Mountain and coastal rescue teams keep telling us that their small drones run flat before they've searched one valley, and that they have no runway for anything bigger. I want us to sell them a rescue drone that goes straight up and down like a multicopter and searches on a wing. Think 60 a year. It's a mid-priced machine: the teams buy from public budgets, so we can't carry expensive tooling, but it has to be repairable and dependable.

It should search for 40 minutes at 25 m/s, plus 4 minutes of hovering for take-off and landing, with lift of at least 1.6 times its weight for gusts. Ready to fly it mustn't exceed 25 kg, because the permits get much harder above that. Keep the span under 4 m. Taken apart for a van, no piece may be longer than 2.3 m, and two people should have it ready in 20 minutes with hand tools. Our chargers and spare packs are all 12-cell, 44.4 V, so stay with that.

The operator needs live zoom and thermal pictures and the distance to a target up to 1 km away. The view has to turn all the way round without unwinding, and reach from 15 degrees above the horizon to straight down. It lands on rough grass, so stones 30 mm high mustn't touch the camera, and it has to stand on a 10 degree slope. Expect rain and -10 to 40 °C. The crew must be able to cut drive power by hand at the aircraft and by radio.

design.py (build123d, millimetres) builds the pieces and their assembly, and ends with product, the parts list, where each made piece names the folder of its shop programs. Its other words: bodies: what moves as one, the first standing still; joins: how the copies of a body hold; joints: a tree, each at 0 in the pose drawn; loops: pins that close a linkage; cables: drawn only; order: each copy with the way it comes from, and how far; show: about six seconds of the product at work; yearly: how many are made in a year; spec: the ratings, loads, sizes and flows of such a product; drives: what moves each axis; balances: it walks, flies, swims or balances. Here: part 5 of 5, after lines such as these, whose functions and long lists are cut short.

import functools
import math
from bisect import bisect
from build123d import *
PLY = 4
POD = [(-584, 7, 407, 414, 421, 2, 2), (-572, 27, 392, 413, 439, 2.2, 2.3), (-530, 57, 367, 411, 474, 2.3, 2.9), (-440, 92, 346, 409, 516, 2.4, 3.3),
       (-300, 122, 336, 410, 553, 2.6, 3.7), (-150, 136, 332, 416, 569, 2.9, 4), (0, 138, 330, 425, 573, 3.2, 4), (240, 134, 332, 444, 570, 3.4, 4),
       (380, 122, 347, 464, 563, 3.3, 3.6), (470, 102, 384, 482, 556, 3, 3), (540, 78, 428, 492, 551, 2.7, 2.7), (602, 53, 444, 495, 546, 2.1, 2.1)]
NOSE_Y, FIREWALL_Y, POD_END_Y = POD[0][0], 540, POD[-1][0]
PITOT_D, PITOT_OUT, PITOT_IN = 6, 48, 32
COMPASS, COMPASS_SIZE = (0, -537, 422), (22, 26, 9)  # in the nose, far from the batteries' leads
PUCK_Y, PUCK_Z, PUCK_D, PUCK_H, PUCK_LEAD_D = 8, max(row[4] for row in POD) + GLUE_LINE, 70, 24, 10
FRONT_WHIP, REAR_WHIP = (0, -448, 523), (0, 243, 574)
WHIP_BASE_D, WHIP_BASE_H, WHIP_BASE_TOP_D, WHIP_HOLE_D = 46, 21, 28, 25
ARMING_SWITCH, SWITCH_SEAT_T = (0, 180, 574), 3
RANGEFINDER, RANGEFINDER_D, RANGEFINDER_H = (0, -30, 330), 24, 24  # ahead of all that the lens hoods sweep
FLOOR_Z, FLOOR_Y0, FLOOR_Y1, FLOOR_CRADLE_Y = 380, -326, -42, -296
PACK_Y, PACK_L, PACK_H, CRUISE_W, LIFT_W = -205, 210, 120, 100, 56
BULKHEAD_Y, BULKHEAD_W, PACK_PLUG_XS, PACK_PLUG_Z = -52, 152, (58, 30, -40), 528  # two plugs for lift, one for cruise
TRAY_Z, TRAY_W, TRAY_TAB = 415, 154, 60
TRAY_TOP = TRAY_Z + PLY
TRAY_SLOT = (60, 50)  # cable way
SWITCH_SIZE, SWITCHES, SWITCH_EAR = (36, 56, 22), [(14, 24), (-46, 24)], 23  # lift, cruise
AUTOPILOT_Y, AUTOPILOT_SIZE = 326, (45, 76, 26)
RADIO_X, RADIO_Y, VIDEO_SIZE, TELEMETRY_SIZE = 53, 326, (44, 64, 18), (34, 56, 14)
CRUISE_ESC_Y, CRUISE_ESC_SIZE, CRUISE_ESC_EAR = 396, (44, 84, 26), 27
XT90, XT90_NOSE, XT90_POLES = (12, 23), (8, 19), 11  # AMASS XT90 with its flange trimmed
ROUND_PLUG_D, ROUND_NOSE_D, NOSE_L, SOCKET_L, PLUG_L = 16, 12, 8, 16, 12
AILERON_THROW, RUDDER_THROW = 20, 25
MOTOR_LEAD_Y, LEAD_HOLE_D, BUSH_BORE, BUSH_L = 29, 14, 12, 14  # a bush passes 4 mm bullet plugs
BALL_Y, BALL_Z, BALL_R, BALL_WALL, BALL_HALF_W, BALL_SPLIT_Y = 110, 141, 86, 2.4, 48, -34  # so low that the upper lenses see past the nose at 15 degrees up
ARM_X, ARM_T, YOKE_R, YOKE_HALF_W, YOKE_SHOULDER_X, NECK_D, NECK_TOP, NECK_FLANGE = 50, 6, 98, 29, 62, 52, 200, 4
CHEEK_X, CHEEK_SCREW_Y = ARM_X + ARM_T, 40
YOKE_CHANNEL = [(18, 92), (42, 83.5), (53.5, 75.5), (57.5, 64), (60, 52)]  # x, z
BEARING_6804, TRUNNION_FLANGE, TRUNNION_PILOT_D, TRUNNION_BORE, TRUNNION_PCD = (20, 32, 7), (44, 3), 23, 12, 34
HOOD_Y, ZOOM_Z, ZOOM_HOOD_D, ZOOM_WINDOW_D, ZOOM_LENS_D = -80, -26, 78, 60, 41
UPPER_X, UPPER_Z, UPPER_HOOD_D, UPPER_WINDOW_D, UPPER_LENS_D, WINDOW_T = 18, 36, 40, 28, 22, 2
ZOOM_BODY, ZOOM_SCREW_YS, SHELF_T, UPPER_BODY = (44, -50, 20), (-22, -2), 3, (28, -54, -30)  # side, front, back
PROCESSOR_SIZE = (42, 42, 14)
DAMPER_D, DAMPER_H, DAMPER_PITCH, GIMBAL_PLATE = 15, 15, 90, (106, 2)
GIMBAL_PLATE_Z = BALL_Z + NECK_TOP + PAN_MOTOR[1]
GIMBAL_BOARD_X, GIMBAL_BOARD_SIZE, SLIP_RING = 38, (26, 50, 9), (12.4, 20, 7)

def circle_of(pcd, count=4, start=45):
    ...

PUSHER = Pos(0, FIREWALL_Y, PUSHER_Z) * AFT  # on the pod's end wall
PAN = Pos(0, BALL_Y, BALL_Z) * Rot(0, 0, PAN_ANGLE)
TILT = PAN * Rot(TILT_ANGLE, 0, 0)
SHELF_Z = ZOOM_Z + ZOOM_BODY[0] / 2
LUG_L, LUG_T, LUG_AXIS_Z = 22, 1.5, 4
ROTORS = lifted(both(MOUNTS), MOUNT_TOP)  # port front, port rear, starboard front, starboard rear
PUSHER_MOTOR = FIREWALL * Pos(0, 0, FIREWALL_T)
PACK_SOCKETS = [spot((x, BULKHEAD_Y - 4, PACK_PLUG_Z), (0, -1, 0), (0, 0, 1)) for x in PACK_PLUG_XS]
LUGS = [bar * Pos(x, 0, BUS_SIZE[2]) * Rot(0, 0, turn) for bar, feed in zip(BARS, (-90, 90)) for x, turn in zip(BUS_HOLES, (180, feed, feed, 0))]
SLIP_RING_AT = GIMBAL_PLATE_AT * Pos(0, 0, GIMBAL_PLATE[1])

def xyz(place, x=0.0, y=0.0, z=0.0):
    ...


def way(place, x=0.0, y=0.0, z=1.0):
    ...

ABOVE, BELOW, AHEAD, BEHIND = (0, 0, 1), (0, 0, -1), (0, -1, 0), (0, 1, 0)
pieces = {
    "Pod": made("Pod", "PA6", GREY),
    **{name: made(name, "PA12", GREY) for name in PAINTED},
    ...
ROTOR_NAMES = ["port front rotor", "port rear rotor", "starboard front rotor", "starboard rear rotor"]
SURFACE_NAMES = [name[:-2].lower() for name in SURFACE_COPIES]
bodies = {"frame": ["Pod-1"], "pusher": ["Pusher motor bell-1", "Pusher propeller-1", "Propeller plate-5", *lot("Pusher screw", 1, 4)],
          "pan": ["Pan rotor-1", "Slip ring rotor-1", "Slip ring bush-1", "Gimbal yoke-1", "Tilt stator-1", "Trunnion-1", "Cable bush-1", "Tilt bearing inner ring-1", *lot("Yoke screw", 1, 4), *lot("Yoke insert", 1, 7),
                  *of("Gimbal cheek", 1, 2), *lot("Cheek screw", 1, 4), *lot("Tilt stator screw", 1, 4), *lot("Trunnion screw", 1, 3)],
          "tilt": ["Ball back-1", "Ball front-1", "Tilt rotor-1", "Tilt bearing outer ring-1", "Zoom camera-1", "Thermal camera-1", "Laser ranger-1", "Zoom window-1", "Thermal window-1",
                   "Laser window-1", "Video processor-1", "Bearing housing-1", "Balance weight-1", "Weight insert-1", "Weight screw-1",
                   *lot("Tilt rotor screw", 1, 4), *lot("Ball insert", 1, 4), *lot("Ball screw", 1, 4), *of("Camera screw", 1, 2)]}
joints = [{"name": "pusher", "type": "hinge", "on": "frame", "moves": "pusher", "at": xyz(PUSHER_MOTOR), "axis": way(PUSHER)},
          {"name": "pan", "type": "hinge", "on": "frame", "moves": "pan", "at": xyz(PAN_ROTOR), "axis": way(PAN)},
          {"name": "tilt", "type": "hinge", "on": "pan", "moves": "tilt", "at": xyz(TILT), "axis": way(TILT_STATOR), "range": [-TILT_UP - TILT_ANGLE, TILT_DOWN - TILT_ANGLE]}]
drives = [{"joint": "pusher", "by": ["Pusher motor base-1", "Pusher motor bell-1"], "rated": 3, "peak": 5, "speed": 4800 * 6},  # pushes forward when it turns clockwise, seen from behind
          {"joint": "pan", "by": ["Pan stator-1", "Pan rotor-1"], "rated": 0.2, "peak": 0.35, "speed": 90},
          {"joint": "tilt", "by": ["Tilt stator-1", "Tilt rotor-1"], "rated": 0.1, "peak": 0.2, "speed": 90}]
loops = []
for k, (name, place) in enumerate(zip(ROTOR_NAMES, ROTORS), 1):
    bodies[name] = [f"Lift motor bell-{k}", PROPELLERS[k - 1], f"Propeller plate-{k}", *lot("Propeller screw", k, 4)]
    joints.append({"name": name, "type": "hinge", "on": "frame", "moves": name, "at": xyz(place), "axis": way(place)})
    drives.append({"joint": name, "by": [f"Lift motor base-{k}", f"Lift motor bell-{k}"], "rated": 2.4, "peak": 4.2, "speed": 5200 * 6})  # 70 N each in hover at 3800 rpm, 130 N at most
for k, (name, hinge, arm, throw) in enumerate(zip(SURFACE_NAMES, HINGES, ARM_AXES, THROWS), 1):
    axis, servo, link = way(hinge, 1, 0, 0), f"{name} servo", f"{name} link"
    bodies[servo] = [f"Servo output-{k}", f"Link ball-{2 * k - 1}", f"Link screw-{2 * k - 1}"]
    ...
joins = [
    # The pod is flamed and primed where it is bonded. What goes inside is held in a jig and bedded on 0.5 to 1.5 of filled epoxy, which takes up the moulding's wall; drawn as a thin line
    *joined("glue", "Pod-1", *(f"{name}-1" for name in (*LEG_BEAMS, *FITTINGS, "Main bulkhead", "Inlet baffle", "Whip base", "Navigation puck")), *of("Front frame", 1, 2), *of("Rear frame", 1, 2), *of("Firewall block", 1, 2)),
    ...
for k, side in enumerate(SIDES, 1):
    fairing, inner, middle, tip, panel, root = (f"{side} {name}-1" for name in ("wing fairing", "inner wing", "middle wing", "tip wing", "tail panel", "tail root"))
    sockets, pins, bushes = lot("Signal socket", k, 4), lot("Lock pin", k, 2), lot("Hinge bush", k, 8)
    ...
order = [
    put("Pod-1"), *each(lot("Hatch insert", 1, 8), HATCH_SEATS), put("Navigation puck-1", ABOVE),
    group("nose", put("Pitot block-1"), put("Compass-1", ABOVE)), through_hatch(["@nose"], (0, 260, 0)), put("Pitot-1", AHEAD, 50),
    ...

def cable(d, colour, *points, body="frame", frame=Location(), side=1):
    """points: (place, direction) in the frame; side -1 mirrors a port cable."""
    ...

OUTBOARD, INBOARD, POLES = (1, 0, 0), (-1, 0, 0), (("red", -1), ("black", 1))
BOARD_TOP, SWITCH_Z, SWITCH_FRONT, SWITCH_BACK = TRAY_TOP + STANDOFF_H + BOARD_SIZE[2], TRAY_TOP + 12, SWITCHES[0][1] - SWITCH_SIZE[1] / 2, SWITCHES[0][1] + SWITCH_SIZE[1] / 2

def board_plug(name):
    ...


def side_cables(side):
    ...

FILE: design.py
def pod_cables():
    leads, pilot_top, pilot_front = [], TRAY_TOP + AUTOPILOT_SIZE[2], AUTOPILOT_Y - AUTOPILOT_SIZE[1] / 2
    video_top, telemetry_top, switch_top = (TRAY_TOP + size[2] for size in (VIDEO_SIZE, TELEMETRY_SIZE, SWITCH_SIZE))
    for colour, pole in POLES:
        for socket, (switch_x, _), y in zip(PACK_SOCKETS, (SWITCHES[0], *SWITCHES), (SWITCH_FRONT + 14, SWITCH_FRONT + 4, SWITCH_FRONT + 4)):
            x = socket.position.X + pole * XT90_POLES / 2
            leads += [cable(6, colour, ((x, socket.position.Y - PLUG_L - 48, FLOOR_Z + PLY + PACK_H), ABOVE), ((x, socket.position.Y - PLUG_L - 24, PACK_PLUG_Z), BEHIND), ((x, socket.position.Y - PLUG_L, PACK_PLUG_Z), BEHIND)),
                      cable(6, colour, ((x, socket.position.Y + SOCKET_L, PACK_PLUG_Z), BEHIND), ((x, y, PACK_PLUG_Z - 36), BELOW), ((switch_x + pole * 8, y, switch_top), BELOW))]
        feeds = sorted(LUGS[1:3] if pole < 0 else LUGS[5:7], key=lambda lug: lug.position.X)
        leads += [*(cable(6, colour, ((lug.position.X + 8, SWITCH_BACK, SWITCH_Z + 3 + 3.5 * pole), BEHIND), (xyz(lug, LUG_L, 0, LUG_AXIS_Z), BEHIND)) for lug in feeds),
                  cable(5, colour, ((SWITCHES[1][0] + pole * 6, SWITCH_BACK, SWITCH_Z), BEHIND), ((-70 + pole * 3, 76 + pole * 3, SWITCH_Z), (-1, 0.5, 0)), ((-92 + pole * 4, 130, SWITCH_Z), BEHIND),
                        ((-92 + pole * 4, 345, SWITCH_Z), BEHIND), ((-CRUISE_ESC_SIZE[1] / 2, CRUISE_ESC_Y - pole * 6, SWITCH_Z), OUTBOARD))]
    leads += [cable(4.5, colour, ((x * 3, CRUISE_ESC_Y + CRUISE_ESC_SIZE[0] / 2, SWITCH_Z), BEHIND), (xyz(PUSHER, x, MOTOR_LEAD_Y + y, -30), BEHIND), (xyz(PUSHER_MOTOR, x, MOTOR_LEAD_Y + y), BEHIND))
              for colour, (x, y) in zip(("blue", "yellow", "orange"), circle_of(5.3, 3, 90))]

    def arch(d, colour, start, end, rise=30):
        """A lead between two plugs that face up."""
        run = Vector(*end) - Vector(*start)
        return cable(d, colour, (start, ABOVE), (((start[0] + end[0]) / 2, (start[1] + end[1]) / 2, max(start[2], end[2]) + rise), (run.X, run.Y, 0)), (end, BELOW))

    def to_turret(slot_y, z, socket_y):
        """Down through the power tray and round a loop, which lets the turret be lowered and unplugged."""
        x = TRAY_SLOT[0]
        return [((x, slot_y, TRAY_TOP + 15), BELOW), ((x, slot_y, TRAY_Z - 2), BELOW), ((x, slot_y - 24, z), AHEAD), ((x + 16, slot_y - 40, z), OUTBOARD), ((x + 32, slot_y - 24, z), BEHIND),
                ((x + 32, socket_y - 30, z), BEHIND), ((GIMBAL_BOARD_X + GIMBAL_BOARD_SIZE[0] / 2, socket_y, gimbal_top - 4), INBOARD)]

    def from_arming_switch(side, pole, x):
        """From one of its four lugs round a loop, which lets the rear hatch be lifted and unplugged, to a main switch."""
        y, z = ARMING_SWITCH[1], ARMING_SWITCH[2] - 36 + 1.5 * pole
        return [((side * 4, y + 2.4 * pole, ARMING_SWITCH[2] - 18), BELOW), ((side * 24, y - 2, z), (side, 0, 0)), ((side * 70, y - 20, z), AHEAD), ((side * 45, y - 38, z), (-side, 0, 0)),
                ((side * 14, y - 56, z - 16), (0, -1, -1)), ((x, y - 98, z - 42), (0, -1, -0.4)), ((x, SWITCH_BACK - 4, switch_top), BELOW)]

    gimbal_top, compass_z = GIMBAL_PLATE_Z + GIMBAL_PLATE[1] + GIMBAL_BOARD_SIZE[2], COMPASS[2] + COMPASS_SIZE[2] / 2
    return [*leads,
            *(arch(5, "grey", (x, SWITCH_BACK - 4, switch_top), board_plug(name), 45) for name, (x, _) in zip(("lift", "cruise"), SWITCHES)),
            *(arch(4, colour, board_plug(name), (x, pilot_front + 19, pilot_top), 22) for name, colour, x in (("monitor", "white", -15), ("autopilot", "grey", -3), ("pulses", "white", 12))),
            arch(3, "grey", board_plug("video"), (RADIO_X, RADIO_Y - 25, video_top), 20), arch(3, "grey", board_plug("telemetry"), (-RADIO_X, RADIO_Y - 20, telemetry_top), 20),
            arch(2.5, "white", (14, AUTOPILOT_Y + 28, pilot_top), (RADIO_X - 10, RADIO_Y + 28, video_top), 18), arch(2.5, "white", (-14, AUTOPILOT_Y + 22, pilot_top), (-RADIO_X + 6, RADIO_Y + 22, telemetry_top), 18),
            arch(2.5, "white", board_plug("cruise controller"), (-38, CRUISE_ESC_Y, TRAY_TOP + CRUISE_ESC_SIZE[2]), 35),
            cable(3, "black", ((-RADIO_X, RADIO_Y, telemetry_top), ABOVE), ((-15, RADIO_Y + 10, 505), OUTBOARD), ((RADIO_X, RADIO_Y - 30, 505), AHEAD), ((28, REAR_WHIP[1], 510), INBOARD),
                  ((0, REAR_WHIP[1], REAR_WHIP[2] - WHIP_BASE_H - 12), ABOVE)),  # in a loop, which lets the rear hatch be lifted
            cable(3, "black", ((0, FRONT_WHIP[1], FRONT_WHIP[2] - WHIP_BASE_H - 12), BELOW), ((45, -400, 455), (0.6, 1, 0)), ((90, -315, 455), BEHIND), ((92, -50, 465), BEHIND), ((96, 240, 465), BEHIND),
                  ((RADIO_X + 19, RADIO_Y - 10, video_top), BELOW)),
            cable(2, "white", ((0, NOSE_Y + PITOT_IN, POD[0][3]), BEHIND), ((14, COMPASS[1], compass_z - 16), OUTBOARD), ((22, COMPASS[1], compass_z - 8), ABOVE), ((COMPASS_SIZE[0] / 2, COMPASS[1], compass_z), INBOARD)),
            cable(4, "white", ((0, COMPASS[1] + COMPASS_SIZE[1] / 2, compass_z), BEHIND), ((-45, -400, 440), (-0.5, 1, 0.1)), ((-90, -315, 450), BEHIND), ((-92, -50, 465), BEHIND), ((-44, 150, 490), BEHIND),
                  (board_plug("pitot"), BELOW)),
            cable(4, "black", ((0, PUCK_Y, PUCK_Z), BELOW), ((0, PUCK_Y, PUCK_Z - 30), BELOW), ((-4, 72, 495), BEHIND), ((-12, 165, 485), BEHIND), (board_plug("puck"), BELOW)),
            *(cable(2, colour, *from_arming_switch(side, pole, x + 10 + 2 * pole)) for side, (x, _) in zip((1, -1), SWITCHES) for colour, pole in POLES),
            cable(4, "white", ((*RANGEFINDER[:2], RANGEFINDER[2] + RANGEFINDER_H), ABOVE), ((-16, -24, TRAY_Z), ABOVE), ((-16, 30, 470), BEHIND), ((6, 165, 472), BEHIND), (board_plug("rangefinder"), BELOW)),
            cable(4, "grey", (board_plug("gimbal"), ABOVE), ((40, 165, 474), AHEAD), ((50, 100, 474), (0.3, -1, 0)), *to_turret(TRAY_SLOT[1] + 20, 392, BALL_Y + 10)),
            cable(4, "blue", ((RADIO_X + 10, RADIO_Y - 22, video_top), ABOVE), ((50, 260, 482), AHEAD), ((44, 165, 484), AHEAD), ((56, 80, 480), AHEAD), *to_turret(TRAY_SLOT[1] - 26, 382, BALL_Y - 10)),  # Ethernet
            arch(4, "grey", (GIMBAL_BOARD_X, BALL_Y, gimbal_top), xyz(SLIP_RING_AT, 0, 0, 2.5), 18),
            arch(4, "blue", (GIMBAL_BOARD_X, BALL_Y + 18, gimbal_top), (0, BALL_Y + 27, GIMBAL_PLATE_Z), 16)]

def gimbal_cables():
    def through_yoke(side):
        channel = Edge.make_spline([Vector(side * x, 0, z) for x, z in YOKE_CHANNEL])
        return [*(((side * 2.1, 0, z), BELOW) for z in (NECK_TOP - NECK_FLANGE, BALL_R + 40)), *((tuple(channel @ t), tuple(channel % t)) for t in (0, 0.25, 0.5, 0.75, 1)),
                ((side * (CHEEK_X + 15), 0, 12), BELOW), ((side * (CHEEK_X + 4), 0, 0), (-side, 0, 0))]

    into_ball = cable(4, "grey", *through_yoke(-1), ((-BALL_HALF_W + BEARING_6804[2], 0, 0), OUTBOARD), body="pan", frame=PAN)
    ball, back, top = {"body": "tilt", "frame": TILT}, ZOOM_BODY[2] + PROCESSOR_SIZE[2], ZOOM_Z + PROCESSOR_SIZE[1] / 2
    into_ball["through"] += cable(4, "grey", ((-27, 14, 0), BEHIND), ((-27, back + 2, top), BEHIND), ((-13, back + 16, top - 2), OUTBOARD), ((0, back, top - 4), AHEAD), **ball)["through"]
    return [into_ball, cable(4, "blue", *through_yoke(1), ((ARM_X, 0, 0), INBOARD), body="pan", frame=PAN),
            cable(2, "grey", ((0, back - 7, top), ABOVE), ((0, ZOOM_BODY[2], SHELF_Z + 7), AHEAD), ((0, ZOOM_BODY[2] - 7, SHELF_Z), BELOW), **ball),
            *(cable(2, "grey", ((side * 12, back - 7, top), ABOVE), ((side * 14, -2, UPPER_Z), AHEAD), ((side * 14, UPPER_BODY[2], UPPER_Z), AHEAD), **ball) for side in (1, -1))]


def spin(turns):
    """Diagonal rotors turn the same way."""
    return {name: 360 * turns * hand for name, hand in zip(ROTOR_NAMES, (-1, 1, 1, -1))}


def steer(roll, tail):
    return dict(zip((f"{name} servo" for name in SURFACE_NAMES), (roll * AILERON_THROW, tail * RUDDER_THROW, roll * AILERON_THROW, -tail * RUDDER_THROW)))


product = {
    "name": "VTOL fixed-wing rescue drone",
    "yearly": 60,
    "pieces": pieces, "bodies": bodies, "joins": joins, "joints": joints, "loops": loops, "drives": drives, "order": order,
    "balances": True,  # it flies
    # The pod is cooled by the air that passes through it; a baffle and six drains take the rain out of that. Hatches and ball overlap without seals
    # Rails: 44.4 V lift: lift battery, two XT90-S side by side, main switch (200 A fuse), two 8 AWG pairs, bus bars; 96 A in hover, 240 A peak.
    #   Each side: 8 AWG pair through the root and pylon plugs (120 A peak), 12 AWG pairs to two lift controllers (60 A peak), three phases to each motor.
    #   A controller's leads unplug in the pylon's window and under its motor, and draw a cord after them when its carrier is pushed out.
    # 44.4 V cruise: cruise battery, XT90-S, cruise switch (70 A fuse), 10 AWG pair, cruise controller (60 A peak), three phases to the pusher motor.
    # Supply board: fed through diodes by 18 AWG from the battery tap of each switch, which is fused there at 7.5 A; 4.5 A peak. Each converter has its own 2 A fuse.
    #   5.1 V 3 A, twice, joined by diodes: autopilot, and behind a resettable 0.75 A fuse, with its CAN bus, puck, rangefinder, compass and pitot.
    #   8.4 V 5 A, four times: one for each servo, by the grey harness of each side, which also takes the pulses to servos and lift controllers.
    #   12 V 5 A: video radio, telemetry radio, and behind a 2.5 A fuse the gimbal controller, which drives the pan motor.
    # Slip ring: 12 V on 2 circuits, Ethernet on 4, the tilt motor on 3, its encoder on 1, the camera's gyro on 2.
    # the video processor feeds the zoom camera with 12 V, and thermal camera and laser ranger with 5 V. It encodes both pictures and sends them
    #   by Ethernet through the slip ring, the gimbal controller's socket and the blue lead to the video radio.
    # Battery watch: each switch sends its battery's voltage and current by its grey lead, the supply board and the monitor lead to the autopilot.
    #   On the supply board the plugs of the two switches and of the two side harnesses each have a key of their own. At the switches the grey leads' plugs are bonded in.
    # Stop: each pole of the arming switch opens one switch by a red and a black lead, and the autopilot, on a radio command, by the stop line of the monitor lead; the controllers also stop when their pulses fail.
    "cables": [*pod_cables(), *side_cables(1), *side_cables(-1), *gimbal_cables()],
    "show": [{"move": {**steer(1, 1), "pan": -70, "tilt": -40}, "seconds": 1},
             {"move": {**steer(-1, -1), "pan": 0, "tilt": 0}, "seconds": 1},
             {"move": {**spin(4), **steer(0, 0), "tilt": 55}, "seconds": 2, "steady": True},
             {"move": {**spin(6), "pusher": -720, "pan": -90, "tilt": 20}, "seconds": 1.2, "steady": True},
             {"move": {"pusher": -2160, **steer(0.6, -0.5), "pan": 90, "tilt": 0}, "seconds": 1.8, "steady": True}],
    "spec": {"grams": 25000, "size": [3500, None, None], "volts": 44.4,
             "loads": [{"on": f"Motor mount-{k}", "newtons": 130, "way": way(place)} for k, place in enumerate(ROTORS, 1)]},
}
